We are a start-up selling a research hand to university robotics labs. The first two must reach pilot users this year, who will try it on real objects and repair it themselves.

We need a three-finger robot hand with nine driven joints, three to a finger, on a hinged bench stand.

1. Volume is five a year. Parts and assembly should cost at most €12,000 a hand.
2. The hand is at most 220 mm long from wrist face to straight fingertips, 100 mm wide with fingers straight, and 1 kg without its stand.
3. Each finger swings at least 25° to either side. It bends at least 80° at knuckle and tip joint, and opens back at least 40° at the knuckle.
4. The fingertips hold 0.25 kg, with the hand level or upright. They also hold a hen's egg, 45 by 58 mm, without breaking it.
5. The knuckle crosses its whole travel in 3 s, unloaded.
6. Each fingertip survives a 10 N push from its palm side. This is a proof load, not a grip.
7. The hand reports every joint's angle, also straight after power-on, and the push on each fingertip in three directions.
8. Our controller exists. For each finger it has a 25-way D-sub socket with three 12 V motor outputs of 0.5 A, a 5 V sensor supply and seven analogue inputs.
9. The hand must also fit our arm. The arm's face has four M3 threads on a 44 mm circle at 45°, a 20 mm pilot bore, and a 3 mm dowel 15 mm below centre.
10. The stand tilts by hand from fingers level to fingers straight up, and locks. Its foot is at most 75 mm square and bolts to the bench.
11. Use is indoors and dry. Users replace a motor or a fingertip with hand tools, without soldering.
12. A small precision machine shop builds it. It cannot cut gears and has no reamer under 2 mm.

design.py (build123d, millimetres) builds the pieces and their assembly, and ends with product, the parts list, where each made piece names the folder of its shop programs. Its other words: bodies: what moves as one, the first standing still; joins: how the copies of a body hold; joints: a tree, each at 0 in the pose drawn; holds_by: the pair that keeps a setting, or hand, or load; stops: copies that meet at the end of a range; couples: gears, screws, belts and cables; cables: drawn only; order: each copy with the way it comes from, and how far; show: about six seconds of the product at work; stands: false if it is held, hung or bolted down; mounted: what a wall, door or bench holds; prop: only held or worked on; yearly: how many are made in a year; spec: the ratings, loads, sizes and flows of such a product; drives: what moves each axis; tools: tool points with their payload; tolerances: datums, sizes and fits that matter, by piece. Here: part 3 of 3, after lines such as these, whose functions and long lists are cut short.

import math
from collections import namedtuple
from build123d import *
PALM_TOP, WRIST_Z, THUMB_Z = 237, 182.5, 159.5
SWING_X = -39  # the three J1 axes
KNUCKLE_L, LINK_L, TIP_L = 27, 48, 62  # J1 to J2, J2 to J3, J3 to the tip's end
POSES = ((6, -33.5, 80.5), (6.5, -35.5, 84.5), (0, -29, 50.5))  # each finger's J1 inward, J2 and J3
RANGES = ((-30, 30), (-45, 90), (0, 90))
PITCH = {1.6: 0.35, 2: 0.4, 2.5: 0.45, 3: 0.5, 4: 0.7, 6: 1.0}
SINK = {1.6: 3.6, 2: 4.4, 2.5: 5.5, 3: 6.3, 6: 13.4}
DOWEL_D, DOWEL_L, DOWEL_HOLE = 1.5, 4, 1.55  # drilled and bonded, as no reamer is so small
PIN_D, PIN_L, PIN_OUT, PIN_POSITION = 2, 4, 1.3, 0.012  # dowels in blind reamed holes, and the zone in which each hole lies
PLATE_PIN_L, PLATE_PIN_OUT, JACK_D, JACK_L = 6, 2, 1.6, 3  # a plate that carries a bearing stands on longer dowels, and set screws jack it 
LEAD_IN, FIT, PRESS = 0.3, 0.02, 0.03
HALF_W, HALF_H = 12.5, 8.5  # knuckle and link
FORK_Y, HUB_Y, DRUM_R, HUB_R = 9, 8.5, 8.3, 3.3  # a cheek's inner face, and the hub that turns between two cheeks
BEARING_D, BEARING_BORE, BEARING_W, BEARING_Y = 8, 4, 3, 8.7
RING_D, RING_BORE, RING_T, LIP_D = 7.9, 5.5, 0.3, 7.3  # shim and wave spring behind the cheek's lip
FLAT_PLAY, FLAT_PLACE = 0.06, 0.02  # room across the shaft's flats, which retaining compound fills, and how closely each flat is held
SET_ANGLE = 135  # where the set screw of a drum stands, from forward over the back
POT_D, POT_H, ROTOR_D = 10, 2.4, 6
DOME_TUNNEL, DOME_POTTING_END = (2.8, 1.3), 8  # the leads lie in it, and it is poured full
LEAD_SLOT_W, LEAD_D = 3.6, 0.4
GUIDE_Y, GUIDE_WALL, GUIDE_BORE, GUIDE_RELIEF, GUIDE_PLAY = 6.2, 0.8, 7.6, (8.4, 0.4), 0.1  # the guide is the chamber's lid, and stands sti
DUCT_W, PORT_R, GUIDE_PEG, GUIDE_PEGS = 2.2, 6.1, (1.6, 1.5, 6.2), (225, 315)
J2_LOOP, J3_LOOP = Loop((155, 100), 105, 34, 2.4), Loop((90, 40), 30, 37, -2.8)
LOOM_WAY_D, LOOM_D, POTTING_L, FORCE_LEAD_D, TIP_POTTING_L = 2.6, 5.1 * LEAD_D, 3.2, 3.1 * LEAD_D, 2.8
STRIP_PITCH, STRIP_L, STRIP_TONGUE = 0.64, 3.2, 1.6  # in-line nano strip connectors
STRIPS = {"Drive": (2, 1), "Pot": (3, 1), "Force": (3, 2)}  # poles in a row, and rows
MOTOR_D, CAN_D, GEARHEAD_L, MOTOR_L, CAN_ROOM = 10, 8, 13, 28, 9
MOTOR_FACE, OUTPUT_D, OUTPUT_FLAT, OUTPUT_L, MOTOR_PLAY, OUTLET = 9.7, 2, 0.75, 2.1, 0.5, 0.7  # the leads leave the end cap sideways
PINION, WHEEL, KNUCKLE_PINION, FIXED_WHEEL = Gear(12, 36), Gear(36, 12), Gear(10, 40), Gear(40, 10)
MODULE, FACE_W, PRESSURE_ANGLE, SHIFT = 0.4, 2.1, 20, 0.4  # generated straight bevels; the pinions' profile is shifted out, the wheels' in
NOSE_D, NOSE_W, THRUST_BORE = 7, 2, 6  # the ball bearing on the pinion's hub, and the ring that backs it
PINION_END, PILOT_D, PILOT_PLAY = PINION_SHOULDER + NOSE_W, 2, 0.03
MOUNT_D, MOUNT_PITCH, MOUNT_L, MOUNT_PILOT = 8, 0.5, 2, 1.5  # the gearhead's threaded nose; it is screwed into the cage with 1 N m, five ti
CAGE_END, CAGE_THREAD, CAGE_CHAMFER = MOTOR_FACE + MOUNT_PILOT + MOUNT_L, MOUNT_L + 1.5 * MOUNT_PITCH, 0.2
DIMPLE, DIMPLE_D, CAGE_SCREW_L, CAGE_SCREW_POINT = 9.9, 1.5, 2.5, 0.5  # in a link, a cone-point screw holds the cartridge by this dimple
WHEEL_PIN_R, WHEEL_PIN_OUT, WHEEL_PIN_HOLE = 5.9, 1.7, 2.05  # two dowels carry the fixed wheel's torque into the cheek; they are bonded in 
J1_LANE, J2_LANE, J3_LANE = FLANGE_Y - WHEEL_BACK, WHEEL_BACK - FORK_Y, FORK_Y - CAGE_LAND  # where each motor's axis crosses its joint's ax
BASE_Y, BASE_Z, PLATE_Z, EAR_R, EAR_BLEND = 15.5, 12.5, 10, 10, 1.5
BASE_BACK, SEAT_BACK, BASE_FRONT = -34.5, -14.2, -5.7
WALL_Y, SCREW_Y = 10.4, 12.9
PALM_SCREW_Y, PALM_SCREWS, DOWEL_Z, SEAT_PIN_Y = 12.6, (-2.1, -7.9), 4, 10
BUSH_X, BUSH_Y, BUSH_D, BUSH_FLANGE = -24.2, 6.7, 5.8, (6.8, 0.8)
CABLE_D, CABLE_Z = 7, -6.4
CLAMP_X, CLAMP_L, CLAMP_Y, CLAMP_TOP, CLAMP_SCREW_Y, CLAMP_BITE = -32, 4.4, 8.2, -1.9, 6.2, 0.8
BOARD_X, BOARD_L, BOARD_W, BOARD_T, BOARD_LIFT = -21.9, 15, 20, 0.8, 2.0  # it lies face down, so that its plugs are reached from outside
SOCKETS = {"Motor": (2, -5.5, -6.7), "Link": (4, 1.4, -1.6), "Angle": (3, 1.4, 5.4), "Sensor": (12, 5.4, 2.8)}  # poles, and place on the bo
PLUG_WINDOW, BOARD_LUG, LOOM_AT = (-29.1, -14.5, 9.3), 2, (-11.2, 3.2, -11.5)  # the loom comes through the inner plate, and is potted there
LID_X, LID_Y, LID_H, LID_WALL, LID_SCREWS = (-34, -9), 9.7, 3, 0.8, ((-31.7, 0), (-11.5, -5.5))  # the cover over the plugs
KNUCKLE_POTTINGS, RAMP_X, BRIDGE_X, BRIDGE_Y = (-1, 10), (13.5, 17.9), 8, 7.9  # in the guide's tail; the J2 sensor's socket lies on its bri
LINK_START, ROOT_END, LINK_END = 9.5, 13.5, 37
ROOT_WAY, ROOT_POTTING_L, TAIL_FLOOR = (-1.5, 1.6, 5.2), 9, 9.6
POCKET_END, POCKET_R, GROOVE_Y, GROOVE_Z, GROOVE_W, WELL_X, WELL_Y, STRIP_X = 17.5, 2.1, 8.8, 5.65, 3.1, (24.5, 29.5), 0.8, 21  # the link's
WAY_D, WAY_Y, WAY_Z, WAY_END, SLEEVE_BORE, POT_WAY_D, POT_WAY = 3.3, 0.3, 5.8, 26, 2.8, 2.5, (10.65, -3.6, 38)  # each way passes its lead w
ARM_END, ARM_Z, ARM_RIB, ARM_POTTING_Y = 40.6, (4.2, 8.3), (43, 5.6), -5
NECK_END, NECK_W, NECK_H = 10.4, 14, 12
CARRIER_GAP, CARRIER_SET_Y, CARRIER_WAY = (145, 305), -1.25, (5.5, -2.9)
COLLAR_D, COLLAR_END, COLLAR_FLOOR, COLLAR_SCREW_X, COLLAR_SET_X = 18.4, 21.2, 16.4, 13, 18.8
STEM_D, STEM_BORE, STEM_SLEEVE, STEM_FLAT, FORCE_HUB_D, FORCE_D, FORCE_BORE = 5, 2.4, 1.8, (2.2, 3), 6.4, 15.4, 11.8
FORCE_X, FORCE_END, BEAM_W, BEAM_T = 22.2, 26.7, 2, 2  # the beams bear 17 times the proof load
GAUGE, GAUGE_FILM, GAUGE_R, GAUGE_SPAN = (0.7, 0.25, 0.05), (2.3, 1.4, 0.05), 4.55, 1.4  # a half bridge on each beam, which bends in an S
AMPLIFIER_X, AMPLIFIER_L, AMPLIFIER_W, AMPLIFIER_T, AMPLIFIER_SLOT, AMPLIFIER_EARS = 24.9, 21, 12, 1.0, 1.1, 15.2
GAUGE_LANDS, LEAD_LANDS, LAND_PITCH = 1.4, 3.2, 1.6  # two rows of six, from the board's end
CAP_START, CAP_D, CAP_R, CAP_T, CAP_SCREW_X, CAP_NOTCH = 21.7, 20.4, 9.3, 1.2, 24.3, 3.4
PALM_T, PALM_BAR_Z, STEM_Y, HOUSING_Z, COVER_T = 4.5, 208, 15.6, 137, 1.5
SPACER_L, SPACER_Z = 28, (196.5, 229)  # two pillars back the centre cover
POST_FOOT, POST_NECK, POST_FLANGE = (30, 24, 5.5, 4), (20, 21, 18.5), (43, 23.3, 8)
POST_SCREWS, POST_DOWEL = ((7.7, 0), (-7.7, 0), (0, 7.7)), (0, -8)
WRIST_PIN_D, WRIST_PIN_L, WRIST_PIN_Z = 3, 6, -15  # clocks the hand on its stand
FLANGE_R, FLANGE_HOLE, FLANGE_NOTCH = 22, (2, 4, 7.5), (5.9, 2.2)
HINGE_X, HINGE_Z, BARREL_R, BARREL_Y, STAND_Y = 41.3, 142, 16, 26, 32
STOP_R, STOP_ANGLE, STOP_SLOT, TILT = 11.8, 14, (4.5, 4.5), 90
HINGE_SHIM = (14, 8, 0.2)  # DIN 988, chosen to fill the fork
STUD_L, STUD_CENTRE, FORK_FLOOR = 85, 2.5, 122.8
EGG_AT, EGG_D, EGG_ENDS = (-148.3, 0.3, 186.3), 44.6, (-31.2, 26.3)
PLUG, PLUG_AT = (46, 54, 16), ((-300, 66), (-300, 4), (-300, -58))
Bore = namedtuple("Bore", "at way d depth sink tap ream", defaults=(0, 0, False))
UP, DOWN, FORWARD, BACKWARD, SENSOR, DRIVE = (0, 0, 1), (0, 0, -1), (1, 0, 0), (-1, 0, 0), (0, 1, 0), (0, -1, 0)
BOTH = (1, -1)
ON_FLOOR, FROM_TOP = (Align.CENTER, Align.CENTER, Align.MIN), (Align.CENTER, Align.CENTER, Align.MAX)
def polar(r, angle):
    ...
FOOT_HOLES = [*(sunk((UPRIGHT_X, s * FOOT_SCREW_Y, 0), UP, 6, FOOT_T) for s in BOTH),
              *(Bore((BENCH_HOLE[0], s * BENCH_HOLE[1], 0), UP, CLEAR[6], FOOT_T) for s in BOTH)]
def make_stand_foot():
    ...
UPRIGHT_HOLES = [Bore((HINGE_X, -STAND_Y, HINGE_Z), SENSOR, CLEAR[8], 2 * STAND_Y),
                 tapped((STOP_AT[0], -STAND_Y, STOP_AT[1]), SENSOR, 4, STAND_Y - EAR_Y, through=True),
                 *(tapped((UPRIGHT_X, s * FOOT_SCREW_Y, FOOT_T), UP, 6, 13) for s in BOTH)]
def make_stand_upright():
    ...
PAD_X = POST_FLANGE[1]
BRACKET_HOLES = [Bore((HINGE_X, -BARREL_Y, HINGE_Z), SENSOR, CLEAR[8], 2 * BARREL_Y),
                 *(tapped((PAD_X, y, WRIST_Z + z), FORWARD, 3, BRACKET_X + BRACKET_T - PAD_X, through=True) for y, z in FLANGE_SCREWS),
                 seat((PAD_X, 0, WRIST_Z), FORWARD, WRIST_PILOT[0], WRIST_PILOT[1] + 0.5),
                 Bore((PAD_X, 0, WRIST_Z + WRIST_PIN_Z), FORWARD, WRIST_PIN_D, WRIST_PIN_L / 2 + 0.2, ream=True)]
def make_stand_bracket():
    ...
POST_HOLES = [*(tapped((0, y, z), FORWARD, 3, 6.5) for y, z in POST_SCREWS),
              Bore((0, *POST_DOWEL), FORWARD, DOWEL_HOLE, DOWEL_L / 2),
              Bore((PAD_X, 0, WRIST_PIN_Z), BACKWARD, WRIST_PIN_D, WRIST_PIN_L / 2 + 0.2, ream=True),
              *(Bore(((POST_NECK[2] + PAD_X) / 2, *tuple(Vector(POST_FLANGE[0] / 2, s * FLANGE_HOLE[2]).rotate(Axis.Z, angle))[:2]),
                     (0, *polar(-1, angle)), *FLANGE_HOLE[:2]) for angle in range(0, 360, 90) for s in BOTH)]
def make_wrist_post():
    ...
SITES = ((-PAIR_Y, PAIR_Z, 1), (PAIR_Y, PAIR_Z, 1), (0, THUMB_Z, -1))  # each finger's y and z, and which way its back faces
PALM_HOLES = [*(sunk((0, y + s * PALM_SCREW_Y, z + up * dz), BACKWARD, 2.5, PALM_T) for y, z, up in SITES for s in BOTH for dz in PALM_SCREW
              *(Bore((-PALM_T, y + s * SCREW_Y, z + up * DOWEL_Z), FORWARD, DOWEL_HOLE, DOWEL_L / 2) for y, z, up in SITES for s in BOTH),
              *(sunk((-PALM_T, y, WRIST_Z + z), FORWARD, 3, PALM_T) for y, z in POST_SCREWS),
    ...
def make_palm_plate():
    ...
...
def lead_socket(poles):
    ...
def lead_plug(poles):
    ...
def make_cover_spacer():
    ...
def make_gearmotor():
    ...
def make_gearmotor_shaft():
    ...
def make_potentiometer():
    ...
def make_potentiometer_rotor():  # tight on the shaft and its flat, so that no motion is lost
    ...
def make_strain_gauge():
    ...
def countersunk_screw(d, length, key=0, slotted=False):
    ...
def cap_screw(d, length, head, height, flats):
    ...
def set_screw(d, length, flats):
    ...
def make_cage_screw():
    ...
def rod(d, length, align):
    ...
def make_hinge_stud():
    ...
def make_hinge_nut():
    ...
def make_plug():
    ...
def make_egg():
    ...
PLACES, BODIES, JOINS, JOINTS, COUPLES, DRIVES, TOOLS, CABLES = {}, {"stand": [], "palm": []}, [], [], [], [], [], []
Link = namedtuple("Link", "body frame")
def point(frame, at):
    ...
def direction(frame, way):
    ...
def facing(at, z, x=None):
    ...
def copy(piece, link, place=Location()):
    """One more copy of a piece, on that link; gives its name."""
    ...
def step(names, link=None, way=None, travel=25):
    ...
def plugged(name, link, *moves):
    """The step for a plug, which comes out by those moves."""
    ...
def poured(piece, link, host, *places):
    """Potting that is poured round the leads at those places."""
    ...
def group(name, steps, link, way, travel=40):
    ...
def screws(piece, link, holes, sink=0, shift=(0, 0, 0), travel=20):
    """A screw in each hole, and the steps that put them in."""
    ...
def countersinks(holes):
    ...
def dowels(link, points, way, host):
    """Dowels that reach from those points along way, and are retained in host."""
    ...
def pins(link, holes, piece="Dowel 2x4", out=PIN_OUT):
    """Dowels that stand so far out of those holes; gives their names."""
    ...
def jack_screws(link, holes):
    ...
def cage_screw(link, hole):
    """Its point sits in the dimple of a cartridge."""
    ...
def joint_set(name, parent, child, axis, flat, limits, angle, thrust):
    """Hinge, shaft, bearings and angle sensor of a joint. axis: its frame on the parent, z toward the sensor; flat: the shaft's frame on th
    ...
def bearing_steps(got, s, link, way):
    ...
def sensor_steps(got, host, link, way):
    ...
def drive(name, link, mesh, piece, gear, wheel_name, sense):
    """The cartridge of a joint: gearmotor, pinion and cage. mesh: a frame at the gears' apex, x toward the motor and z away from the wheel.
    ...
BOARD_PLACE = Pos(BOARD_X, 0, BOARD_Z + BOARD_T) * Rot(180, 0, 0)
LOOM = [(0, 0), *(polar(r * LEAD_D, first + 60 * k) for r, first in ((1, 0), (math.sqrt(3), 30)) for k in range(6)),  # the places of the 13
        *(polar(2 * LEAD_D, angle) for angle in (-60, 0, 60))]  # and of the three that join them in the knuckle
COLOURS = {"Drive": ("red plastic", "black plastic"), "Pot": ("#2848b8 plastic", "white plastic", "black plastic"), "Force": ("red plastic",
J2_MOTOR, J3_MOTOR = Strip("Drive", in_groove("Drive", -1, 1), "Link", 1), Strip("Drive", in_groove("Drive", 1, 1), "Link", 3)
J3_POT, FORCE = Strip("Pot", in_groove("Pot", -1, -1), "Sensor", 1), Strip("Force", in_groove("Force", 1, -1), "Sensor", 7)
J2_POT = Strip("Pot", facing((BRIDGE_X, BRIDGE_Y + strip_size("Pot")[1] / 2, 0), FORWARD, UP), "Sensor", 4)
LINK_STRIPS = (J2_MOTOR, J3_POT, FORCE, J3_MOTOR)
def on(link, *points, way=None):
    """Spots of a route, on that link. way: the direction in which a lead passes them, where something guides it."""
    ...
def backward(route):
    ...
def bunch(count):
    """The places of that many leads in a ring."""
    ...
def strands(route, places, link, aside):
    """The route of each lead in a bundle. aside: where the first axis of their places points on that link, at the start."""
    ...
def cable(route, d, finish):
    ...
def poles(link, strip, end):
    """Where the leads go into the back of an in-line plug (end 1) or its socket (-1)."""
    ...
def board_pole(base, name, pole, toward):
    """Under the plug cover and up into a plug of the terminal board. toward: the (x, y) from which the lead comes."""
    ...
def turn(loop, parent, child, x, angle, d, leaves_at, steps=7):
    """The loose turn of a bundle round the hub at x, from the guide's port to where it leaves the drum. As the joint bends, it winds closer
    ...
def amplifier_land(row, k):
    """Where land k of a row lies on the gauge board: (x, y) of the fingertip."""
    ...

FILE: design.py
def wire_loom(base, knuckle, link, bend):
    """The loom, from the in-line sockets in link and knuckle to the plugs on the terminal board."""
    (x, y, z), (_, way_y, way_z) = LOOM_AT, ROOT_WAY
    liner = on(knuckle, *((start + end, LINER_Y, 0) for start in KNUCKLE_POTTINGS for end in (0, POTTING_L)), way=FORWARD)
    trunk = [*liner, *on(knuckle, (RAMP_X[1], DUCT_Y, 0), way=(1, 0.2, 0)), *turn(J2_LOOP, knuckle, link, KNUCKLE_L, bend, 4.6 * LEAD_D, way_z),
             *on(link, (ROOT_END - ROOT_POTTING_L, way_y, way_z), (ROOT_END, way_y, way_z), way=FORWARD), *on(link, (15.6, 3.8, way_z), way=SENSOR)]
    upper = strands([*trunk, *on(link, (15.4, 7, way_z), way=SENSOR)], LOOM, knuckle, SENSOR)
    lower = strands([*trunk, *on(link, (15.4, 7.8, way_z), way=SENSOR), *on(link, (15.2, 10.15, 2.6), (15.2, 10.15, -2.2), way=DOWN)], LOOM, knuckle, SENSOR)
    past_j1 = [*backward(liner[:1]), *on(knuckle, (-4, 5.5, -1.6)), *on(base, (-5.6, 2.6, -4.2), (-8, -0.2, -4.4), (-10.9, 1, -4.6)),  # 19 long, and the swing needs 17.5
               *on(base, (x, y, z + POTTING_L), (x, y, z), way=DOWN), *on(base, (x - 2.2, y, z - 2.1), way=BACKWARD)]
    tails = iter(strands(past_j1, [(u, -v) for u, v in LOOM], knuckle, SENSOR))
    heads = iter([*lower[:5], *upper[5:13], *(lead[:2] for lead in upper[13:])])
    for strip in (*LINK_STRIPS, J2_POT):
        for k, (pole, finish) in enumerate(zip(poles(knuckle if strip is J2_POT else link, strip, -1), COLOURS[strip.kind])):
            cable([*backward([*next(heads)[1:], pole]), *next(tails), *board_pole(base, strip.socket, strip.first + k, (x - 2.2, y + 1))], LEAD_D, finish)


def wire_units(base, knuckle, link, tip, bend):
    """The leads of a finger's motors and sensors, each to a plug of its own."""
    def leads(kind, route, ends, link, aside):
        for lead, end, finish in zip(strands(route, bunch(len(ends)), link, aside), ends, COLOURS[kind]):
            cable([*lead, *end], LEAD_D, finish)

    def into(link, strip):
        return [[pole] for pole in poles(link, strip, 1)]

    def dome(link, x):
        return on(link, *((x - r, HALF_W + DOME_TUNNEL[1] / 2, 0) for r in (POT_D / 2, DOME_POTTING_END)), way=BACKWARD)

    def well(s):
        """From the sleeve of the upper or lower way, up its well."""
        return [*on(link, (LINK_END - 1, WAY_Y + 0.4, s * WAY_Z), (WELL_X[1], WAY_Y + 0.4, s * WAY_Z), way=BACKWARD), *on(link, (27, 3.2, s * GROOVE_Z), (27, 7, s * GROOVE_Z), way=SENSOR)]

    leads("Drive", on(base, (OUTLET - MOTOR_FACE - MOTOR_L, CAN_D / 2, J1_LANE), (-36.2, 5.6, J1_LANE), (-33.8, 6.6, 2), (-31.8, 9.2, -2), (-31, 9.3, -6.6), (-28.6, 9.3, -9), (-24.4, 8.6, -9.3)) + on(base, (-23.2, 7.2, -11.4), way=(-0.1, -0.3, -1)),
          [board_pole(base, "Motor", k, (BOARD_X, -SOCKETS["Motor"][2])) for k in (1, 2)], base, FORWARD)
    leads("Pot", [*on(base, *((-r, 0, -BASE_Z - DOME_TUNNEL[1] / 2) for r in (POT_D / 2, LID_WALL - LID_X[1])), way=BACKWARD), *on(base, (-14, -1.8, -14.1))],
          [board_pole(base, "Angle", k, (LID_X[1], 0)) for k in (1, 2, 3)], base, SENSOR)
    leads("Pot", [*dome(knuckle, KNUCKLE_L), *on(knuckle, (15.4, 12.2, -0.4), (13.9, 9.8, -0.3))], into(knuckle, J2_POT), knuckle, DOWN)
    leads("Pot", [*dome(link, LINK_L), *on(link, (36.8, 12.2, -1.4), (34.6, 11, -2.9), (31, *POT_WAY[:2]), (27.5, 10.2, -4.1))], into(link, J3_POT), link, DRIVE)
    leads("Drive", [*on(link, (J2_FACE + MOTOR_L - OUTLET, J2_LANE, -CAN_D / 2), way=(0.5, 0, -1)), *on(link, (39.3, -2.4, -5.8), (38.7, 0, -WAY_Z)), *well(-1)], into(link, J2_MOTOR), link, FORWARD)
    (y, z), over = polar(1, 30), GROOVE_Z + 1  # the J3 motor's leads pass over their plug, and turn back in the well
    leads("Drive", [*on(link, (J3_FACE - MOTOR_L + OUTLET, J3_LANE + y * CAN_D / 2, z * CAN_D / 2), way=(1, y, z)), *on(link, (ROOT_END, J3_LANE + 4.5 * y, 4.5 * z), (15.4, 10, 4.6)),
                    *on(link, (POCKET_END + 0.6, 10.85, over), (27, 10.85, over), way=FORWARD), *on(link, *((27 + u, 9.25 + v, over - 0.4) for angle in range(45, -150, -45) for u, v in [polar(1.6, angle)]))],
          into(link, J3_MOTOR), link, (0, -z, y))

    way_y = CARRIER_WAY[1]
    spine = [*backward(well(1)), *on(link, (ARM_X, ARM_POTTING_Y + TIP_POTTING_L, PORT_R), (ARM_X, -GUIDE_Y, PORT_R), way=DRIVE), *on(link, (ARM_X + 1.9, -DUCT_Y, PORT_R), way=FORWARD),
             *turn(J3_LOOP, link, tip, LINK_L, bend, 3.2 * LEAD_D, 5), *on(tip, (5.7, way_y - 0.6, 0.6)),
             *on(tip, (NECK_END - TIP_POTTING_L, way_y, 0), (NECK_END, way_y, 0), (COLLAR_FLOOR, 0, 0), (FORCE_X + BEAM_T - 0.6, 0, 0), way=FORWARD)]
    for k, (lead, pole, finish) in enumerate(zip(strands(spine, bunch(6), link, UP), poles(link, FORCE, 1), COLOURS["Force"])):  # supply and four signals of the force sensor
        x, land = amplifier_land(LEAD_LANDS, k)
        _, y, z = point(tip.frame.inverse(), lead[-1].at)
        s = math.copysign(1, z)  # three go to each face of the board
        cable([*backward([pole]), *lead, *on(tip, (AMPLIFIER_X, 0.1 * land + y, s * 0.85), (x - 1.4, 0.7 * land, s * 1.5), (x, land, s * AMPLIFIER_T / 2))], LEAD_D, finish)
    for k, angle in enumerate(SQUARES, 1):  # each half bridge lies across the outer lands, and its middle goes to a land of its own
        for end, land in ((-1, 0), (0, k), (1, 5)):
            (y, z), (x, land_y), s = polar(GAUGE_R + end * GAUGE_SPAN * 0.7, angle), amplifier_land(GAUGE_LANDS, land), -1 if angle > 180 else 1
            face = FORCE_X + BEAM_T + GAUGE_FILM[2]
            cable(on(tip, (face, y, z), (face + 0.4, 0.9 * y, 0.6 * z + s), (x - 0.5, land_y, 1.5 * s), (x, land_y, s * AMPLIFIER_T / 2)), 0.1, "copper")


def in_line(link, strip, host):
    """An in-line connector, whose socket is stuck on host; gives socket and plug."""
    socket_name, plug_name = (copy(f"{strip.kind} {half}", link, strip.place) for half in ("socket", "plug"))
    JOINS.extend([[socket_name, host, "glue"], [plug_name, socket_name, "press"]])
    return socket_name, plug_name

def finger(name, site, pose):
    """One finger module, standing on the palm; gives the steps that build it."""
    y, z, up = site
    swing = math.copysign(pose[0], y)
    base = Link("palm", Pos(SWING_X, y, z) * (Rot(0, 0, 180) if up > 0 else Rot(0, 180, 0)))
    knuckle = Link(name + " knuckle", base.frame * Rot(0, 0, swing))
    link = Link(name + " link", knuckle.frame * Pos(KNUCKLE_L, 0, 0) * Rot(0, pose[1], 0))
    tip = Link(name + " tip", link.frame * Pos(LINK_L, 0, 0) * Rot(0, pose[2], 0))
    drum_flat = (polar(1, SET_ANGLE)[0], 0, polar(1, SET_ANGLE)[1])
    drum, origin = facing((0, 0, 0), SENSOR, drum_flat), (0, 0, 0)

    j1 = joint_set(name + " J1", base, knuckle, facing(origin, DOWN, FORWARD), facing(origin, DOWN, DRIVE), RANGES[0], swing, -1)
    j2 = joint_set(name + " J2", knuckle, link, facing((KNUCKLE_L, 0, 0), SENSOR, FORWARD), drum, RANGES[1], pose[1], 1)
    j3 = joint_set(name + " J3", link, tip, facing((LINK_L, 0, 0), SENSOR, FORWARD), drum, RANGES[2], pose[2], -1)
    body, panel, root, plate = (copy(piece, link) for piece in ("Link body", "Link panel", "Link root", "Link plate"))
    inner, outer, frame, motor_seat = (copy(piece, base) for piece in ("Inner plate", "Outer plate", "Base block", "Motor seat"))
    wheel1 = copy("Bevel wheel", knuckle, facing((0, 0, J1_LANE), DOWN, DRIVE))
    drive1 = drive(name + " J1", base, facing((0, 0, J1_LANE), DOWN, BACKWARD), "Bevel pinion", PINION, wheel1, -1)
    wheel2 = copy("Fixed wheel", knuckle, facing((KNUCKLE_L, J2_LANE, 0), SENSOR, FORWARD))
    drive2 = drive(name + " J2", link, facing((0, J2_LANE, 0), SENSOR, FORWARD), "Knuckle pinion", KNUCKLE_PINION, wheel2, -1)
    wheel3 = copy("Bevel wheel", tip, facing((0, J3_LANE, 0), SENSOR, drum_flat))
    drive3 = drive(name + " J3", link, facing((LINK_L, J3_LANE, 0), SENSOR, BACKWARD), "Bevel pinion", PINION, wheel3, 1)

    # fingertip
    carrier, collar, element, core, cap = (copy(piece, tip) for piece in ("Tip carrier", "Collar", "Force element", "Cap core", "Cap"))
    gauges = [copy("Strain gauge", tip, facing((FORCE_X + BEAM_T, *polar(GAUGE_R, angle)), FORWARD, (0, *polar(1, angle)))) for angle in SQUARES]
    amplifier = copy("Gauge board", tip, Pos(AMPLIFIER_X, 0, -AMPLIFIER_T / 2))
    stem_sleeve = copy("Stem sleeve", tip, facing((COLLAR_FLOOR, 0, 0), FORWARD))
    JOINS.extend([[stem_sleeve, element, "glue"], [amplifier, element, "glue"]])
    JOINS.extend([[cap, core, "glue"], [wheel3, j3["shaft"], "glue"], [j3["shaft"], carrier, "glue"], *([gauge, element, "glue"] for gauge in gauges)])
    TOOLS.append({"on": cap, "at": point(tip.frame, (NOSE_X, 0, -CAP_R)), "payload_kg": 0.25})
    carrier_steps = [step(carrier), step(j3["shaft"], tip, DRIVE, 30), *screws("Set screw M2", tip, CARRIER_HOLES[-1:], sink=DRUM_R - FLAT_R - 6), step(wheel3, tip, SENSOR)]
    tip_steps = [step(collar, tip, FORWARD, 12), *screws("Screw M1.6x6", tip, countersinks(COLLAR_HOLES)),
                 *group(name + " force element", [step(element), step([stem_sleeve, *gauges], tip, FORWARD, 12), step(amplifier, tip, FORWARD, 12)], tip, FORWARD, 12),
                 *screws("Set screw M2", tip, COLLAR_HOLES[4:5], sink=COLLAR_D / 2 - STEM_FLAT[0] - 6), *screws("Set screw M2", tip, COLLAR_HOLES[5:], sink=(COLLAR_D - STEM_D + FIT) / 2 - 6),
                 step(core, tip, FORWARD, 30), *screws("Tip screw", tip, CORE_HOLES), step(cap, tip, FORWARD, 45),
                 poured("Tip potting", tip, carrier, facing((NECK_END, CARRIER_WAY[1], 0), BACKWARD))]

    # middle link
    link_screws, tip_guide = countersinks(LINK_HOLES), copy("Tip guide", link)
    sleeves = [copy("Link sleeve", link, facing((WELL_X[1], WAY_Y, s * WAY_Z), FORWARD)) for s in BOTH]
    link_sockets, link_plugs = zip(*(in_line(link, strip, body) for strip in LINK_STRIPS))
    JOINS.extend([[j2["shaft"], root, "glue"], *([liner, body, "glue"] for liner in sleeves)])
    root_steps = [step(root), step(j2["shaft"], link, DRIVE, 30), *screws("Set screw M2", link, ROOT_HOLES[-1:], sink=DRUM_R - FLAT_R - 6),
                  poured("Root potting", link, root, facing((ROOT_END, *ROOT_WAY[1:]), BACKWARD)), *drive2, *cage_screw(link, ROOT_HOLES[-2])]
    link_steps = [step(body), *bearing_steps(j3, 1, link, DRIVE), step(sleeves, link, FORWARD, 25), step(pins(link, LINK_HOLES, "Dowel 2x6", PLATE_PIN_OUT + FORK_Y + REBATE_Y), link, DRIVE, 10),
                  *drive3, *cage_screw(link, LINK_HOLES[-2]),
                  *group(name + " link root", root_steps, link, BACKWARD, 50), *screws("Screw M1.6x4", link, link_screws[:2]), *screws("Screw M1.6x6", link, link_screws[2:]),
                  *group(name + " fingertip", [*carrier_steps, *tip_steps], link, DRIVE, 30),
                  *group(name + " tip guide", [step(tip_guide), poured("Tip potting", link, tip_guide, facing((ARM_X, ARM_POTTING_Y, PORT_R), SENSOR))], link, DRIVE),
                  *group(name + " link plate", [step(plate), *bearing_steps(j3, -1, link, SENSOR)], link, DRIVE, 15),
                  *screws("Screw M2x4", link, countersinks(LINK_PLATE_HOLES)), *jack_screws(link, LINK_PLATE_HOLES), *sensor_steps(j3, body, link, SENSOR),
                  step(link_sockets, link, SENSOR, 10), *(plugged(plug, link, (2, 0, 0), (0, 10, 0)) for plug in link_plugs),
                  step(panel, link, SENSOR, 10), *screws("Screw M2x3", link, PANEL_HOLES)]

    # knuckle
    block, sensor_cheek, drive_cheek, guide = (copy(piece, knuckle) for piece in ("Knuckle block", "Sensor cheek", "Drive cheek", "Knuckle guide"))
    pot_socket, pot_plug = in_line(knuckle, J2_POT, guide)
    JOINS.extend([[wheel1, j1["shaft"], "glue"], [j1["shaft"], block, "glue"], [wheel2, drive_cheek, "glue"]])
    cheek_steps = [step(drive_cheek), *bearing_steps(j2, -1, knuckle, SENSOR), step(pins(knuckle, DRIVE_CHEEK_HOLES[-2:], out=WHEEL_PIN_OUT), knuckle, SENSOR, 8), step(wheel2, knuckle, SENSOR, 8)]
    knuckle_steps = [step(block), step(wheel1, knuckle, UP, 12), step(j1["shaft"], knuckle, UP, 30), *screws("Set screw M2", knuckle, KNUCKLE_HOLES[-1:], sink=FORK_Y - FLAT_R - 6),
                     step(pins(knuckle, KNUCKLE_HOLES, "Dowel 2x22", PLATE_PIN_OUT), knuckle, SENSOR),
                     *group(name + " drive cheek", cheek_steps, knuckle, DRIVE, 15), *screws("Screw M2x6", knuckle, countersinks(DRIVE_CHEEK_HOLES)), *jack_screws(knuckle, DRIVE_CHEEK_HOLES),
                     *group(link.body, link_steps, knuckle, SENSOR), step(guide, knuckle, SENSOR, 15),
                     poured("Loom potting", knuckle, guide, *(facing((x, LINER_Y, 0), FORWARD) for x in KNUCKLE_POTTINGS)), step(pot_socket, knuckle, SENSOR, 10),
                     *group(name + " sensor cheek", [step(sensor_cheek), *bearing_steps(j2, 1, knuckle, DRIVE)], knuckle, SENSOR, 15),
                     *screws("Screw M1.6x6", knuckle, countersinks(SENSOR_CHEEK_HOLES)), *sensor_steps(j2, sensor_cheek, knuckle, SENSOR), plugged(pot_plug, knuckle, (5, 0, 0), (0, 12, 0))]

    # base
    bushes = [copy("Threaded bush", base, Pos(BUSH_X, s * BUSH_Y, PLATE_Z)) for s in BOTH]
    board = copy("Terminal board", base, BOARD_PLACE)
    sockets, plugs = ({key: copy(f"{key} {half}", base, BOARD_PLACE * Pos(u, v, BOARD_T)) for key, (_, u, v) in SOCKETS.items()} for half in ("socket", "plug"))
    JOINS.extend([*([bush, outer, "press"] for bush in bushes), *([sockets[key], board, "solder"] for key in SOCKETS), *([plugs[key], sockets[key], "press"] for key in SOCKETS)])
    seat_pins = [step(pins(base, [hole for hole in SEAT_HOLES if hole.way == way]), base, tuple(-Vector(way)), 8) for way in (UP, DOWN, FORWARD)]
    inner_screws = countersinks(INNER_HOLES)
    steps = [step(inner), *bearing_steps(j1, 1, base, UP),
             *group(name + " board", [step(board), step(sockets.values(), base, DOWN, 8)], base, UP),  # with the main cable soldered on
             *screws("Board screw", base, INNER_HOLES[-2:], sink=-BOARD_T),
             *group(name + " motor seat", [step(motor_seat), *seat_pins], base, UP), *screws("Screw M2x5", base, inner_screws[:2]),
             *group(knuckle.body, knuckle_steps, base, UP), *sensor_steps(j1, inner, base, DOWN),
             poured("Loom potting", base, inner, Pos(*LOOM_AT)),
             step(frame, base, BACKWARD), step(copy("Cable clamp", base, Pos(CLAMP_X, 0, 0)), base, UP), *screws("Screw M2x5", base, inner_screws[2:]),
             *drive1, step(copy("Saddle", base), base, UP),
             *group(name + " outer plate", [step(outer), step(bushes, base, DOWN, 8), *bearing_steps(j1, -1, base, DOWN)], base, UP, 15),
             *screws("Screw M2x5", base, countersinks(OUTER_HOLES)),
             *screws("Set screw M3x5", base, [Bore((BUSH_X, s * BUSH_Y, BASE_Z), DOWN, 3, 5) for s in BOTH]),
             step(plugs.values(), base, DOWN, 10), step(copy("Plug cover", base), base, DOWN, 10), *screws("Screw M1.6x5", base, LID_HOLES),
             dowels(base, [(BASE_BACK - DOWEL_L / 2, s * SCREW_Y, DOWEL_Z) for s in BOTH], FORWARD, frame)]
    wire_loom(base, knuckle, link, pose[1])
    wire_units(base, knuckle, link, tip, pose[2])
    return group(name, steps, base, FORWARD, 50)


STAND, PALM = Link("stand", Location()), Link("palm", Location())
FINGERS = ("front finger", "rear finger", "thumb")
FINGER_STEPS = [finger(name, site, pose) for name, site, pose in zip(FINGERS, SITES, POSES)]

ORDER = [*group("upright", [step(copy("Stand foot", STAND)), step(copy("Stand upright", STAND), STAND, UP), *screws("Foot screw", STAND, FOOT_HOLES[:2], travel=25)], STAND, None),
         step(copy("Stand bracket", PALM), STAND, UP, 40),
         step([copy("Hinge shim", STAND, facing((HINGE_X, s * BARREL_Y, HINGE_Z), (0, s, 0))) for s in BOTH], STAND, FORWARD, 30),
         step(copy("Hinge stud", STAND, facing((HINGE_X, -STUD_L / 2, HINGE_Z), DRIVE)), STAND, DRIVE, STUD_L),
         *(step(copy(piece, STAND, facing((HINGE_X, s * y, HINGE_Z), (0, s, 0))), STAND, (0, s, 0), 15) for s in BOTH for piece, y in (("Hinge washer", STAND_Y), ("Hinge nut", STAND_Y + 1.6))),
         *screws("Stop screw", STAND, UPRIGHT_HOLES[1:2]),
         step(copy("Wrist dowel", PALM, facing((PAD_X - WRIST_PIN_L / 2, 0, WRIST_Z + WRIST_PIN_Z), FORWARD)), PALM, BACKWARD, 10),
         step(copy("Wrist post", PALM, Pos(0, 0, WRIST_Z)), PALM, BACKWARD),
         *screws("Flange screw", PALM, BRACKET_HOLES[1:5], sink=POST_NECK[2] + FLANGE_NOTCH[1] - PAD_X, travel=30),
         dowels(PALM, [(-DOWEL_L / 2, POST_DOWEL[0], WRIST_Z + POST_DOWEL[1])], FORWARD, "Wrist post-1"),
         *group("hand", [step(copy("Palm plate", PALM)), *FINGER_STEPS[2], *FINGER_STEPS[0], *FINGER_STEPS[1], *screws("Screw M2.5x8", PALM, PALM_HOLES[:12]),
                         step(copy("Thumb housing", PALM), PALM, DOWN, 80), *screws("Cover screw", PALM, HOUSING_HOLES)], PALM, BACKWARD),
         *screws("Screw M3x10", PALM, [hole for hole in PALM_HOLES if hole.sink == SINK[3]], travel=60),
         step([copy("Cover spacer", PALM, facing((-PALM_T, 0, z), BACKWARD)) for z in SPACER_Z], PALM, BACKWARD, 15),
         step(copy("Centre cover", PALM), PALM, UP, 65), *screws("Cover screw", PALM, COVER_HOLES[:1]), *screws("Screw M2x5", PALM, COVER_HOLES[1:]),
         step(copy("Egg", Link("thumb tip", Location()), Pos(*EGG_AT)), PALM, BACKWARD, 70),
         step([copy("Plug", STAND, Pos(x, y, 0)) for x, y in PLUG_AT], STAND, UP)]

# The three main cables: from each terminal board through the clamp, round the wrist post and down to the bench.
HANGING = (((-6, 23, 109), (-28, 24, 88), (-56, 24, 77.5), (-84, 24, 78), (-110, 24, 85), (-138, 24, 91), (-163, 24, 88), (-187, 26, 73), (-212, 30, 47), (-238, 42, 20), (-270, 60, 9)),
           ((2, 13, 114), (-19, 13, 87), (-49, 13, 74), (-80, 13, 72.5), (-111, 14, 79.5), (-141, 14, 86.5), (-164, 14, 84), (-185, 14, 68), (-207, 13, 42), (-234, 10, 18), (-268, 5, 9)),
           ((3, 20, 111), (-19, 20, 80), (-50, 20, 65.5), (-81, 20, 63), (-113, 20, 69.5), (-144, 20, 74.5), (-166, 19, 68), (-187, 13, 50), (-208, -6, 24), (-236, -36, 10), (-270, -55, 8)))
ROUND_POST = (((8, 26.5, 214), (12.5, 26, 203), (12.5, 27, 185), (12, 28, 165), (9, 26, 139)),
              ((4.5, -24, 217.8), (5, -10, 215), (4.6, 8, 211), (4.6, 21, 199), (4.6, 23.5, 180), (5, 17, 156), (6.5, 12, 135)),
              ((4.5, -3, 163.5), (6.5, -11, 160.5), (9, -19, 166), (9.5, -20, 180), (9.5, -16.5, 192.5), (9.8, -5, 198.3), (11, 8, 198.2), (12.5, 17.5, 190), (13, 20, 172), (12.5, 20, 150), (9.5, 20, 130)))
for (y, z, up), round_post, hanging, (plug_x, plug_y) in zip((SITES[1], SITES[0], SITES[2]), ROUND_POST, HANGING, PLUG_AT):
    way_out = [(SWING_X - x, y, z + up * CABLE_Z) for x in (BOARD_X - BOARD_L / 2, BASE_BACK, SWING_X)]
    cable([*on(PALM, *way_out, *round_post), *on(STAND, *hanging, (plug_x + 12, plug_y, PLUG[2] / 2), (plug_x, plug_y, PLUG[2] / 2))], CABLE_D, "#b4b6b4 plastic")


def placed(piece, shape):
    return [place * shape for place in PLACES[piece]]


if __name__ == "__main__":
    assembly = Compound(children=[
        *placed("Stand foot", make_stand_foot()),  # Stand foot
        *placed("Stand upright", make_stand_upright()),  # Stand upright
        *placed("Stand bracket", make_stand_bracket()),  # Stand bracket
        *placed("Wrist post", make_wrist_post()),  # Wrist post
        *placed("Palm plate", make_palm_plate()),  # Palm plate
        *placed("Thumb housing", make_thumb_housing()),  # Thumb housing
        *placed("Centre cover", make_centre_cover()),  # Centre cover
        *placed("Base block", make_base_block()),  # Base block
        *placed("Motor seat", make_motor_seat()),  # Motor seat
        *placed("Outer plate", make_outer_plate()),  # Outer plate
        *placed("Inner plate", make_inner_plate()),  # Inner plate
        *placed("Saddle", make_saddle()),  # Saddle
        *placed("Threaded bush", make_threaded_bush()),  # Threaded bush
        *placed("Cable clamp", make_cable_clamp()),  # Cable clamp
        *placed("Terminal board", make_terminal_board()),  # Terminal board
        *placed("Plug cover", make_plug_cover()),  # Plug cover
        *placed("Knuckle block", make_knuckle_block()),  # Knuckle block
        *placed("Knuckle guide", make_knuckle_guide()),  # Knuckle guide
        *placed("Sensor cheek", make_sensor_cheek()),  # Sensor cheek
        *placed("Drive cheek", make_drive_cheek()),  # Drive cheek
        *placed("Link root", make_link_root()),  # Link root
        *placed("Link body", make_link_body()),  # Link body
        *placed("Link panel", make_link_panel()),  # Link panel
        *placed("Link plate", make_link_plate()),  # Link plate
        *placed("Tip guide", make_tip_guide()),  # Tip guide
        *placed("Tip carrier", make_tip_carrier()),  # Tip carrier
        *placed("Collar", make_collar()),  # Collar
        *placed("Force element", make_force_element()),  # Force element
        *placed("Gauge board", make_gauge_board()),  # Gauge board
        *placed("Cap core", make_cap_core()),  # Cap core
        *placed("Cap", make_cap()),  # Cap
        *placed("Joint shaft", make_joint_shaft()),  # Joint shaft
        *placed("Bevel pinion", make_bevel_pinion()),  # Bevel pinion
        *placed("Knuckle pinion", make_knuckle_pinion()),  # Knuckle pinion
        *placed("Pinion cage", make_pinion_cage()),  # Pinion cage
        *placed("Bevel wheel", make_bevel_wheel()),  # Bevel wheel
        *placed("Fixed wheel", make_fixed_wheel()),  # Fixed wheel
        *placed("Dome", make_dome()),  # Dome
        *placed("Gearmotor", make_gearmotor()),  # Gearmotor
        *placed("Gearmotor shaft", make_gearmotor_shaft()),  # Gearmotor shaft
        *placed("Potentiometer", make_potentiometer()),  # Potentiometer
        *placed("Potentiometer rotor", make_potentiometer_rotor()),  # Potentiometer rotor
        *placed("Strain gauge", make_strain_gauge()),  # Strain gauge
        *placed("Bearing outer ring", bearing_ring(BEARING_D, BEARING_W, True)),  # Bearing outer ring
        *placed("Bearing inner ring", bearing_ring(BEARING_D, BEARING_W, False)),  # Bearing inner ring
        *placed("Pinion bearing outer ring", bearing_ring(NOSE_D, NOSE_W, True)),  # Pinion bearing outer ring
        *placed("Pinion bearing inner ring", bearing_ring(NOSE_D, NOSE_W, False)),  # Pinion bearing inner ring
        *placed("Thrust ring", ring(NOSE_D - 0.1, THRUST_BORE, MOTOR_FACE - PINION_END)),  # Thrust ring
        *placed("Link sleeve", ring(WAY_D - FIT, SLEEVE_BORE, LINK_END - WELL_X[1])),  # Link sleeve
        *placed("Stem sleeve", ring(STEM_BORE - FIT, STEM_SLEEVE, FORCE_X + BEAM_T - COLLAR_FLOOR)),  # Stem sleeve
        *placed("Dome potting", make_dome_potting()),  # Dome potting
        *placed("Loom potting", ring(LOOM_WAY_D - FIT, LOOM_D, POTTING_L)),  # Loom potting
        *placed("Root potting", ring(LOOM_WAY_D - FIT, LOOM_D, ROOT_POTTING_L)),  # Root potting
        *placed("Tip potting", ring(DUCT_W - FIT, FORCE_LEAD_D, TIP_POTTING_L)),  # Tip potting
        *placed("Motor socket", lead_socket(SOCKETS["Motor"][0])),  # Motor socket
        *placed("Motor plug", lead_plug(SOCKETS["Motor"][0])),  # Motor plug
        *placed("Link socket", lead_socket(SOCKETS["Link"][0])),  # Link socket
        *placed("Link plug", lead_plug(SOCKETS["Link"][0])),  # Link plug
        *placed("Angle socket", lead_socket(SOCKETS["Angle"][0])),  # Angle socket
        *placed("Angle plug", lead_plug(SOCKETS["Angle"][0])),  # Angle plug
        *placed("Sensor socket", lead_socket(SOCKETS["Sensor"][0])),  # Sensor socket
        *placed("Sensor plug", lead_plug(SOCKETS["Sensor"][0])),  # Sensor plug
        *placed("Drive socket", strip_socket("Drive")),  # Drive socket
        *placed("Drive plug", strip_plug("Drive")),  # Drive plug
        *placed("Pot socket", strip_socket("Pot")),  # Pot socket
        *placed("Pot plug", strip_plug("Pot")),  # Pot plug
        *placed("Force socket", strip_socket("Force")),  # Force socket
        *placed("Force plug", strip_plug("Force")),  # Force plug
        *placed("Cover spacer", make_cover_spacer()),  # Cover spacer
        *placed("Mesh shim", ring(RING_D, RING_BORE, RING_T)),  # Mesh shim
        *placed("Wave spring", ring(RING_D, RING_BORE, RING_T)),  # Wave spring
        *placed("Dowel", rod(DOWEL_D, DOWEL_L, ON_FLOOR)),  # Dowel
        *placed("Dowel 2x4", rod(PIN_D, PIN_L, ON_FLOOR)),  # Dowel 2x4
        *placed("Dowel 2x6", rod(PIN_D, PLATE_PIN_L, ON_FLOOR)),  # Dowel 2x6
        *placed("Dowel 2x22", rod(PIN_D, KNUCKLE_PIN_L, ON_FLOOR)),  # Dowel 2x22
        *placed("Wrist dowel", rod(WRIST_PIN_D, WRIST_PIN_L, ON_FLOOR)),  # Wrist dowel
        *placed("Screw M1.6x4", countersunk_screw(1.6, 4)),  # Screw M1.6x4
        *placed("Screw M1.6x5", countersunk_screw(1.6, 5)),  # Screw M1.6x5
        *placed("Screw M1.6x6", countersunk_screw(1.6, 6)),  # Screw M1.6x6
        *placed("Screw M2x3", countersunk_screw(2, 3, slotted=True)),  # Screw M2x3
        *placed("Screw M2x4", countersunk_screw(2, 4)),  # Screw M2x4
        *placed("Screw M2x5", countersunk_screw(2, 5)),  # Screw M2x5
        *placed("Screw M2x6", countersunk_screw(2, 6)),  # Screw M2x6
        *placed("Screw M2.5x8", countersunk_screw(2.5, 8)),  # Screw M2.5x8
        *placed("Screw M3x10", countersunk_screw(3, 10)),  # Screw M3x10
        *placed("Tip screw", countersunk_screw(1.6, 4)),  # Tip screw
        *placed("Cover screw", countersunk_screw(1.6, 4)),  # Cover screw
        *placed("Board screw", cap_screw(1.6, 4, 3, 1.6, 1.5)),  # Board screw
        *placed("Set screw M2", set_screw(2, 6, 0.9)),  # Set screw M2
        *placed("Cage screw", make_cage_screw()),  # Cage screw
        *placed("Jack screw", set_screw(JACK_D, JACK_L, 0.7)),  # Jack screw
        *placed("Set screw M3x5", set_screw(3, 5, 1.5)),  # Set screw M3x5
        *placed("Flange screw", cap_screw(3, 8, 5.5, 3, 2.5)),  # Flange screw
        *placed("Foot screw", countersunk_screw(6, 20, key=4)),  # Foot screw
        *placed("Stop screw", cap_screw(4, 10, 7, 4, 3)),  # Stop screw
        *placed("Hinge stud", make_hinge_stud()),  # Hinge stud
        *placed("Hinge shim", ring(HINGE_SHIM[0], HINGE_SHIM[1] + 0.1, HINGE_SHIM[2])),  # Hinge shim
        *placed("Hinge washer", ring(16, 8.4, 1.6)),  # Hinge washer
        *placed("Hinge nut", make_hinge_nut()),  # Hinge nut
        *placed("Plug", make_plug()),  # Plug
        *placed("Egg", make_egg()),  # Egg
    ])


HOLD = (0, 0, 0)
SHOW = ((0.9, (1, 15.5, -37), (-1, 13.5, -34.5), (0, 14, -24)),
        (0.8, (-8.5, 6.5, -14.5), (-9, -1, 1.5), (9, 2, -4)),
        (0.7, (9, -1, 1.5), (8.5, 6, -13.5), (-9, 2, -4)),
        (0.5, HOLD, HOLD, HOLD),
        (1.1, (24, -8, -50), HOLD, HOLD),
        (1.1, HOLD, (-24, -8, -50), HOLD),
        (1.1, HOLD, HOLD, HOLD))


def thread(male, d, pitch, start, end):
    return {"male": male, "d": d, "pitch": pitch, "from": [0, 0, start], "to": [0, 0, end]}


def made(name, material, finish, holes=(), more=()):
    threads = [*({"male": False, "d": h.d, "pitch": PITCH[h.d], "from": list(h.at), "to": list(Vector(h.at) + Vector(h.way) * h.tap)} for h in holes if h.tap), *more]
    return {name: {"folder": name.lower().replace(" ", "_"), "material": material, "finish": finish, **({"threads": threads} if threads else {})}}


def countersunk(d, length, name=None, finish="blackened steel", standard="ISO 7046"):
    return {name or f"Screw M{d}x{length}": {"bought": f"countersunk screw {standard} M{d}x{length}", "material": "steel", "finish": finish,
                                             "threads": [thread(True, d, PITCH[d], (d - SINK[d]) / 2, -length)]}}


def dowelled(holes):
    """The drawing's entries for the dowel holes among these."""
    return {"features": [{"at": list(Vector(h.at) + Vector(h.way) * h.depth / 2), "d": PIN_D, "size": "H7", "position": PIN_POSITION} for h in holes if h.ream and h.d == PIN_D]}

def bevel(name, gear, finish):
    """The shop has no gear generator, so the bevels come from a gear house in matched pairs, with their seats finished."""
    kind = "pinion" if gear.teeth < gear.mate else "wheel"
    return {name: {"bought": f"generated straight bevel {kind}, module {MODULE}, {PRESSURE_ANGLE} degrees, {gear.teeth} teeth to {gear.mate}, case-hardened 58 HRC and lapped, in MoS2 grease",
                   "material": "case-hardening steel 16MnCr5", "finish": finish}}


AL6061, AL7075, STEEL = "aluminium 6061-T6", "aluminium 7075-T6", "mild steel S235"
BRIGHT, BLACK, YELLOW_ZINC = "aluminium", "black anodised", "brass"
AMBER = "#86601c plastic"
GEARMOTOR = "coreless DC planetary gear motor 10 x 28, 12 V 0.75 W, 343:1, with M8 x 0.5 nose and leads"
POTENTIOMETER = "hollow-shaft potentiometer 10 x 2.4 with locating pegs, 10 kohm, 5 V"
BEARING, PINION_BEARING = "ball bearing MR84ZZ 4x8x3", "ball bearing MR74 4x7x2"

product = {
    "name": "Three-finger dexterous robot hand on its bench stand",
    "yearly": 5,
    "pieces": {
        **made("Stand foot", STEEL, YELLOW_ZINC), **made("Stand upright", STEEL, YELLOW_ZINC, UPRIGHT_HOLES), **made("Stand bracket", STEEL, YELLOW_ZINC, BRACKET_HOLES),
        **made("Wrist post", AL6061, BRIGHT, POST_HOLES), **made("Palm plate", AL6061, BRIGHT, PALM_HOLES),
        **made("Thumb housing", AL6061, BLACK), **made("Centre cover", "aluminium 5052-H32", BLACK),
        **made("Base block", AL6061, BRIGHT, BLOCK_HOLES), **made("Motor seat", AL6061, BLACK, SEAT_HOLES),
        **made("Outer plate", AL7075, BRIGHT), **made("Inner plate", AL7075, BRIGHT, INNER_HOLES), **made("Saddle", AL6061, BLACK),
        **made("Threaded bush", "phosphor bronze", "phosphor bronze", BUSH_HOLES), **made("Cable clamp", AL6061, BRIGHT, CLAMP_HOLES), **made("Terminal board", "FR4", "green"),
        **made("Knuckle block", AL7075, BLACK, KNUCKLE_HOLES), **made("Sensor cheek", AL7075, BRIGHT), **made("Drive cheek", AL7075, BRIGHT, DRIVE_CHEEK_HOLES),
        **made("Link root", AL7075, BLACK, ROOT_HOLES), **made("Link body", AL7075, BRIGHT, LINK_HOLES),
        **made("Link panel", AL7075, BRIGHT), **made("Link plate", AL7075, BRIGHT, LINK_PLATE_HOLES),
        **made("Plug cover", "PA12", "black plastic"), **made("Knuckle guide", "PA12", "black plastic"), **made("Tip guide", "PA12", "black plastic"),
        **made("Tip carrier", AL7075, BRIGHT, CARRIER_HOLES), **made("Collar", AL6061, BRIGHT, COLLAR_HOLES),
        **made("Force element", AL7075, BRIGHT, FORCE_HOLES), **made("Gauge board", "FR4", "green"), **made("Cap core", AL6061, BLACK), **made("Cap", "rubber NBR", "black rubber"),
        **made("Joint shaft", "stainless steel 303", "stainless steel"), **made("Dome", "resin", AMBER),
        **made("Pinion cage", "phosphor bronze", "phosphor bronze", more=[thread(False, MOUNT_D, MOUNT_PITCH, -CAGE_END, CAGE_THREAD - CAGE_END)]),
        **bevel("Bevel pinion", PINION, "steel"), **bevel("Knuckle pinion", KNUCKLE_PINION, "steel"), **bevel("Bevel wheel", WHEEL, "steel"), **bevel("Fixed wheel", FIXED_WHEEL, "blackened steel"),
        "Gearmotor": {"bought": GEARMOTOR, "material": "steel", "finish": "blackened steel", "grams": 11, "threads": [thread(True, MOUNT_D, MOUNT_PITCH, -MOUNT_PILOT, -MOUNT_PILOT - MOUNT_L)]},
        "Gearmotor shaft": {"bought": GEARMOTOR, "material": "steel", "finish": "steel", "grams": 0.17},
        "Potentiometer": {"bought": POTENTIOMETER, "material": "PBT-GF30", "finish": "black plastic", "grams": 0.3},
        "Potentiometer rotor": {"bought": POTENTIOMETER, "material": "acetal (POM)", "finish": "white plastic", "grams": 0.05},
        "Strain gauge": {"bought": "matched pair of silicon strain gauges 1000 ohm, each 0.7 x 0.25, on insulating film", "material": "polyimide", "finish": "#c87828 plastic"},
        "Bearing outer ring": {"bought": BEARING, "material": "bearing steel 100Cr6", "finish": "steel", "grams": 0.4},
        "Bearing inner ring": {"bought": BEARING, "material": "bearing steel 100Cr6", "finish": "steel", "grams": 0.2},
        "Pinion bearing outer ring": {"bought": PINION_BEARING, "material": "bearing steel 100Cr6", "finish": "steel", "grams": 0.15},
        "Pinion bearing inner ring": {"bought": PINION_BEARING, "material": "bearing steel 100Cr6", "finish": "steel", "grams": 0.08},
        "Link sleeve": {"bought": f"nylon tube {WAY_D} x {SLEEVE_BORE}, cut to length", "material": "PA6", "finish": "white plastic"},
        "Stem sleeve": {"bought": f"nylon tube {STEM_BORE} x {STEM_SLEEVE}, cut to length", "material": "PA6", "finish": "white plastic"},
        "Dome potting": {"bought": "amber epoxy resin, poured round the leads", "material": "resin", "finish": AMBER},
        **{f"{place} potting": {"bought": f"flexible polyurethane potting, poured round the {place.lower()} leads", "material": "polyurethane", "finish": "black plastic"} for place in ("Loom", "Root", "Tip")},
        "Thrust ring": {"bought": "shim ring 6 x 6.9 x 0.2", "material": "steel", "finish": "steel"},  # between the bearing's outer ring and the gearhead's face
        **{f"{key} socket": {"bought": f"socket JST BM{poles:02}B-SURS-TF, 0.5 A", "material": "PA6", "finish": "white plastic"} for key, (poles, _, _) in SOCKETS.items()},
        **{f"{key} plug": {"bought": f"plug JST {poles:02}SUR-32S, 0.5 A", "material": "PA6", "finish": "white plastic"} for key, (poles, _, _) in SOCKETS.items()},  # pressed on once the leads are threaded
        **{f"{kind} {half}": {"bought": f"keyed in-line nano strip {half}, {count * rows} poles, pitch {STRIP_PITCH}, 1 A", "material": "PPS-GF40", "finish": "black plastic"}
           for kind, (count, rows) in STRIPS.items() for half in ("socket", "plug")},
        "Cover spacer": {"bought": f"hexagon spacer M2 x {SPACER_L}, male and female", "material": "steel", "finish": "zinc steel",
                         "threads": [thread(True, 2, PITCH[2], 0, -4), thread(False, 2, PITCH[2], SPACER_L, SPACER_L - 5)]},
        "Mesh shim": {"bought": "shim ring 5.5 x 7.9 x 0.3", "material": "phosphor bronze", "finish": "bronze"},  # chosen from 0.2 to 0.4 to set the backlash
        "Wave spring": {"bought": "bearing preload wave washer 5.5 x 7.9 x 0.08, three waves, free height 0.55, tempered brown", "material": "spring steel", "finish": "bronze"},
        "Dowel": {"bought": "ISO2338 1.5x4"},
        **{f"Dowel {PIN_D}x{length}": {"bought": f"ISO2338 {PIN_D}x{length}"} for length in (PIN_L, PLATE_PIN_L, KNUCKLE_PIN_L)},
        "Wrist dowel": {"bought": f"ISO2338 {WRIST_PIN_D}x{WRIST_PIN_L}"},
        **countersunk(1.6, 4, "Cover screw", "zinc steel"), **countersunk(1.6, 4, "Tip screw", "zinc steel"), **countersunk(2, 3, finish="zinc steel", standard="ISO 2009"),
        **countersunk(1.6, 4), **countersunk(1.6, 5), **countersunk(1.6, 6), **countersunk(2, 4), **countersunk(2, 5), **countersunk(2, 6), **countersunk(2.5, 8), **countersunk(3, 10),
        "Board screw": {"bought": "ISO4762 M1.6x4"},
        "Set screw M2": {"bought": "ISO4026 M2x6", "finish": "blackened steel"},
        "Cage screw": {"bought": f"cone-point set screw ISO 4027 M2x{CAGE_SCREW_L}", "material": "steel", "finish": "blackened steel", "threads": [thread(True, 2, PITCH[2], 0, 0.75 - CAGE_SCREW_L)]},
        "Jack screw": {"bought": f"ISO4026 M{JACK_D}x{JACK_L}", "finish": "blackened steel"},
        "Set screw M3x5": {"bought": "ISO4026 M3x5", "finish": "blackened steel"},
        "Flange screw": {"bought": "ISO4762 M3x8", "finish": "stainless steel"},
        "Foot screw": {"bought": "ISO10642 M6x20"},
        "Stop screw": {"bought": "ISO4762 M4x10"},
        "Hinge stud": {"bought": f"ROD M8x{STUD_L}", "finish": YELLOW_ZINC},
        "Hinge shim": {"bought": "shim ring DIN 988 8 x 14 x 0.2", "material": "steel", "finish": "steel"},
        "Hinge washer": {"bought": "ISO7089 M8", "finish": "blackened steel"},
        "Hinge nut": {"bought": "ISO4032 M8", "finish": "blackened steel"},
        "Plug": {"bought": "D-sub 25 plug with hood, 3 A a pin", "material": "ABS", "finish": "grey plastic", "grams": 30},
        "Egg": {"bought": "hen's egg", "material": "egg", "finish": "#d4803c plastic", "grams": 64, "prop": True},
    },
    "tolerances": {
        "Base block": dowelled(BLOCK_HOLES), "Motor seat": dowelled(SEAT_HOLES), "Outer plate": dowelled(OUTER_HOLES), "Inner plate": dowelled(INNER_HOLES),
        "Knuckle block": dowelled(KNUCKLE_HOLES), "Sensor cheek": dowelled(SENSOR_CHEEK_HOLES), "Drive cheek": dowelled(DRIVE_CHEEK_HOLES),
        "Link body": dowelled(LINK_HOLES), "Link plate": dowelled(LINK_PLATE_HOLES),
        "Joint shaft": {"features": [{"at": [s * FLAT_R, 0, 0], "place": FLAT_PLACE} for s in BOTH]},
    },
    "bodies": BODIES,
    "joins": JOINS,  # "glue" on shafts, wheels and dowels is retaining compound, and under the in-line sockets it is adhesive tape; flats and dowels carry the gears' torque
    "joints": [{"name": "stand tilt", "type": "hinge", "on": "stand", "moves": "palm", "at": [HINGE_X, 0, HINGE_Z], "axis": [0, 1, 0], "range": [0, TILT],
                "holds_by": ["Hinge shim-1", "Stand bracket-1"]}, *JOINTS],
    "stops": [{"joint": "stand tilt", "at": at, "between": ["Stand bracket-1", "Stop screw-1"]} for at in (0, TILT)],
    "couples": COUPLES,
    "drives": DRIVES,
    "tools": TOOLS,
    # Supply, from the controller's cabinet, which is left out; each finger has a D-sub 25 plug and a cable of 15 cores, 0.08 mm2, motors and sensors each in a screen of their own.
    #   12 V 3 A, through a 2 A fuse and the stop button's contact: nine H-bridges of 0.5 A, one for each gearmotor (0.11 A stalled); cores M1A to M3B.
    #   5 V 0.3 A: 15 mA a finger for three potentiometers and the gauge board; cores +5V and GND.
    #   Inputs: wipers W1 to W3 and the beams' amplified signals F1 to F4 go to the controller's converters. Their sum is the push along the tip, F1 - F3 and F2 - F4 the pushes across it.
    # The terminal board in each base joins these cores to four sockets: Motor (J1), Link (J2 and J3 motors), Angle (J1) and Sensor (J2, J3 and force). There is no brake or fan.
    # The loom from Link and Sensor ends in five in-line sockets: for the J2 potentiometer in the knuckle, and for both motors, the J3 potentiometer and the gauge board under the link's panel.
    "cables": CABLES,
    "order": ORDER,
    "show": [{"move": {f"{name} J{k + 1}": angle for name, angles in zip(FINGERS, grasp) for k, angle in enumerate(angles)}, "seconds": seconds}
             for seconds, *grasp in SHOW],
    "stands": False,
    "mounted": ["Stand foot-1"],
    "spec": {"grams": 2150,
             "volts": 12,
             "loads": [{"on": tool["on"], "at": tool["at"], "way": direction(place, UP), "newtons": 10} for tool, place in zip(TOOLS, PLACES["Cap"])]},  # a proof load; a straight finger grips with 5.6 N, and 7.3 N stalled
}
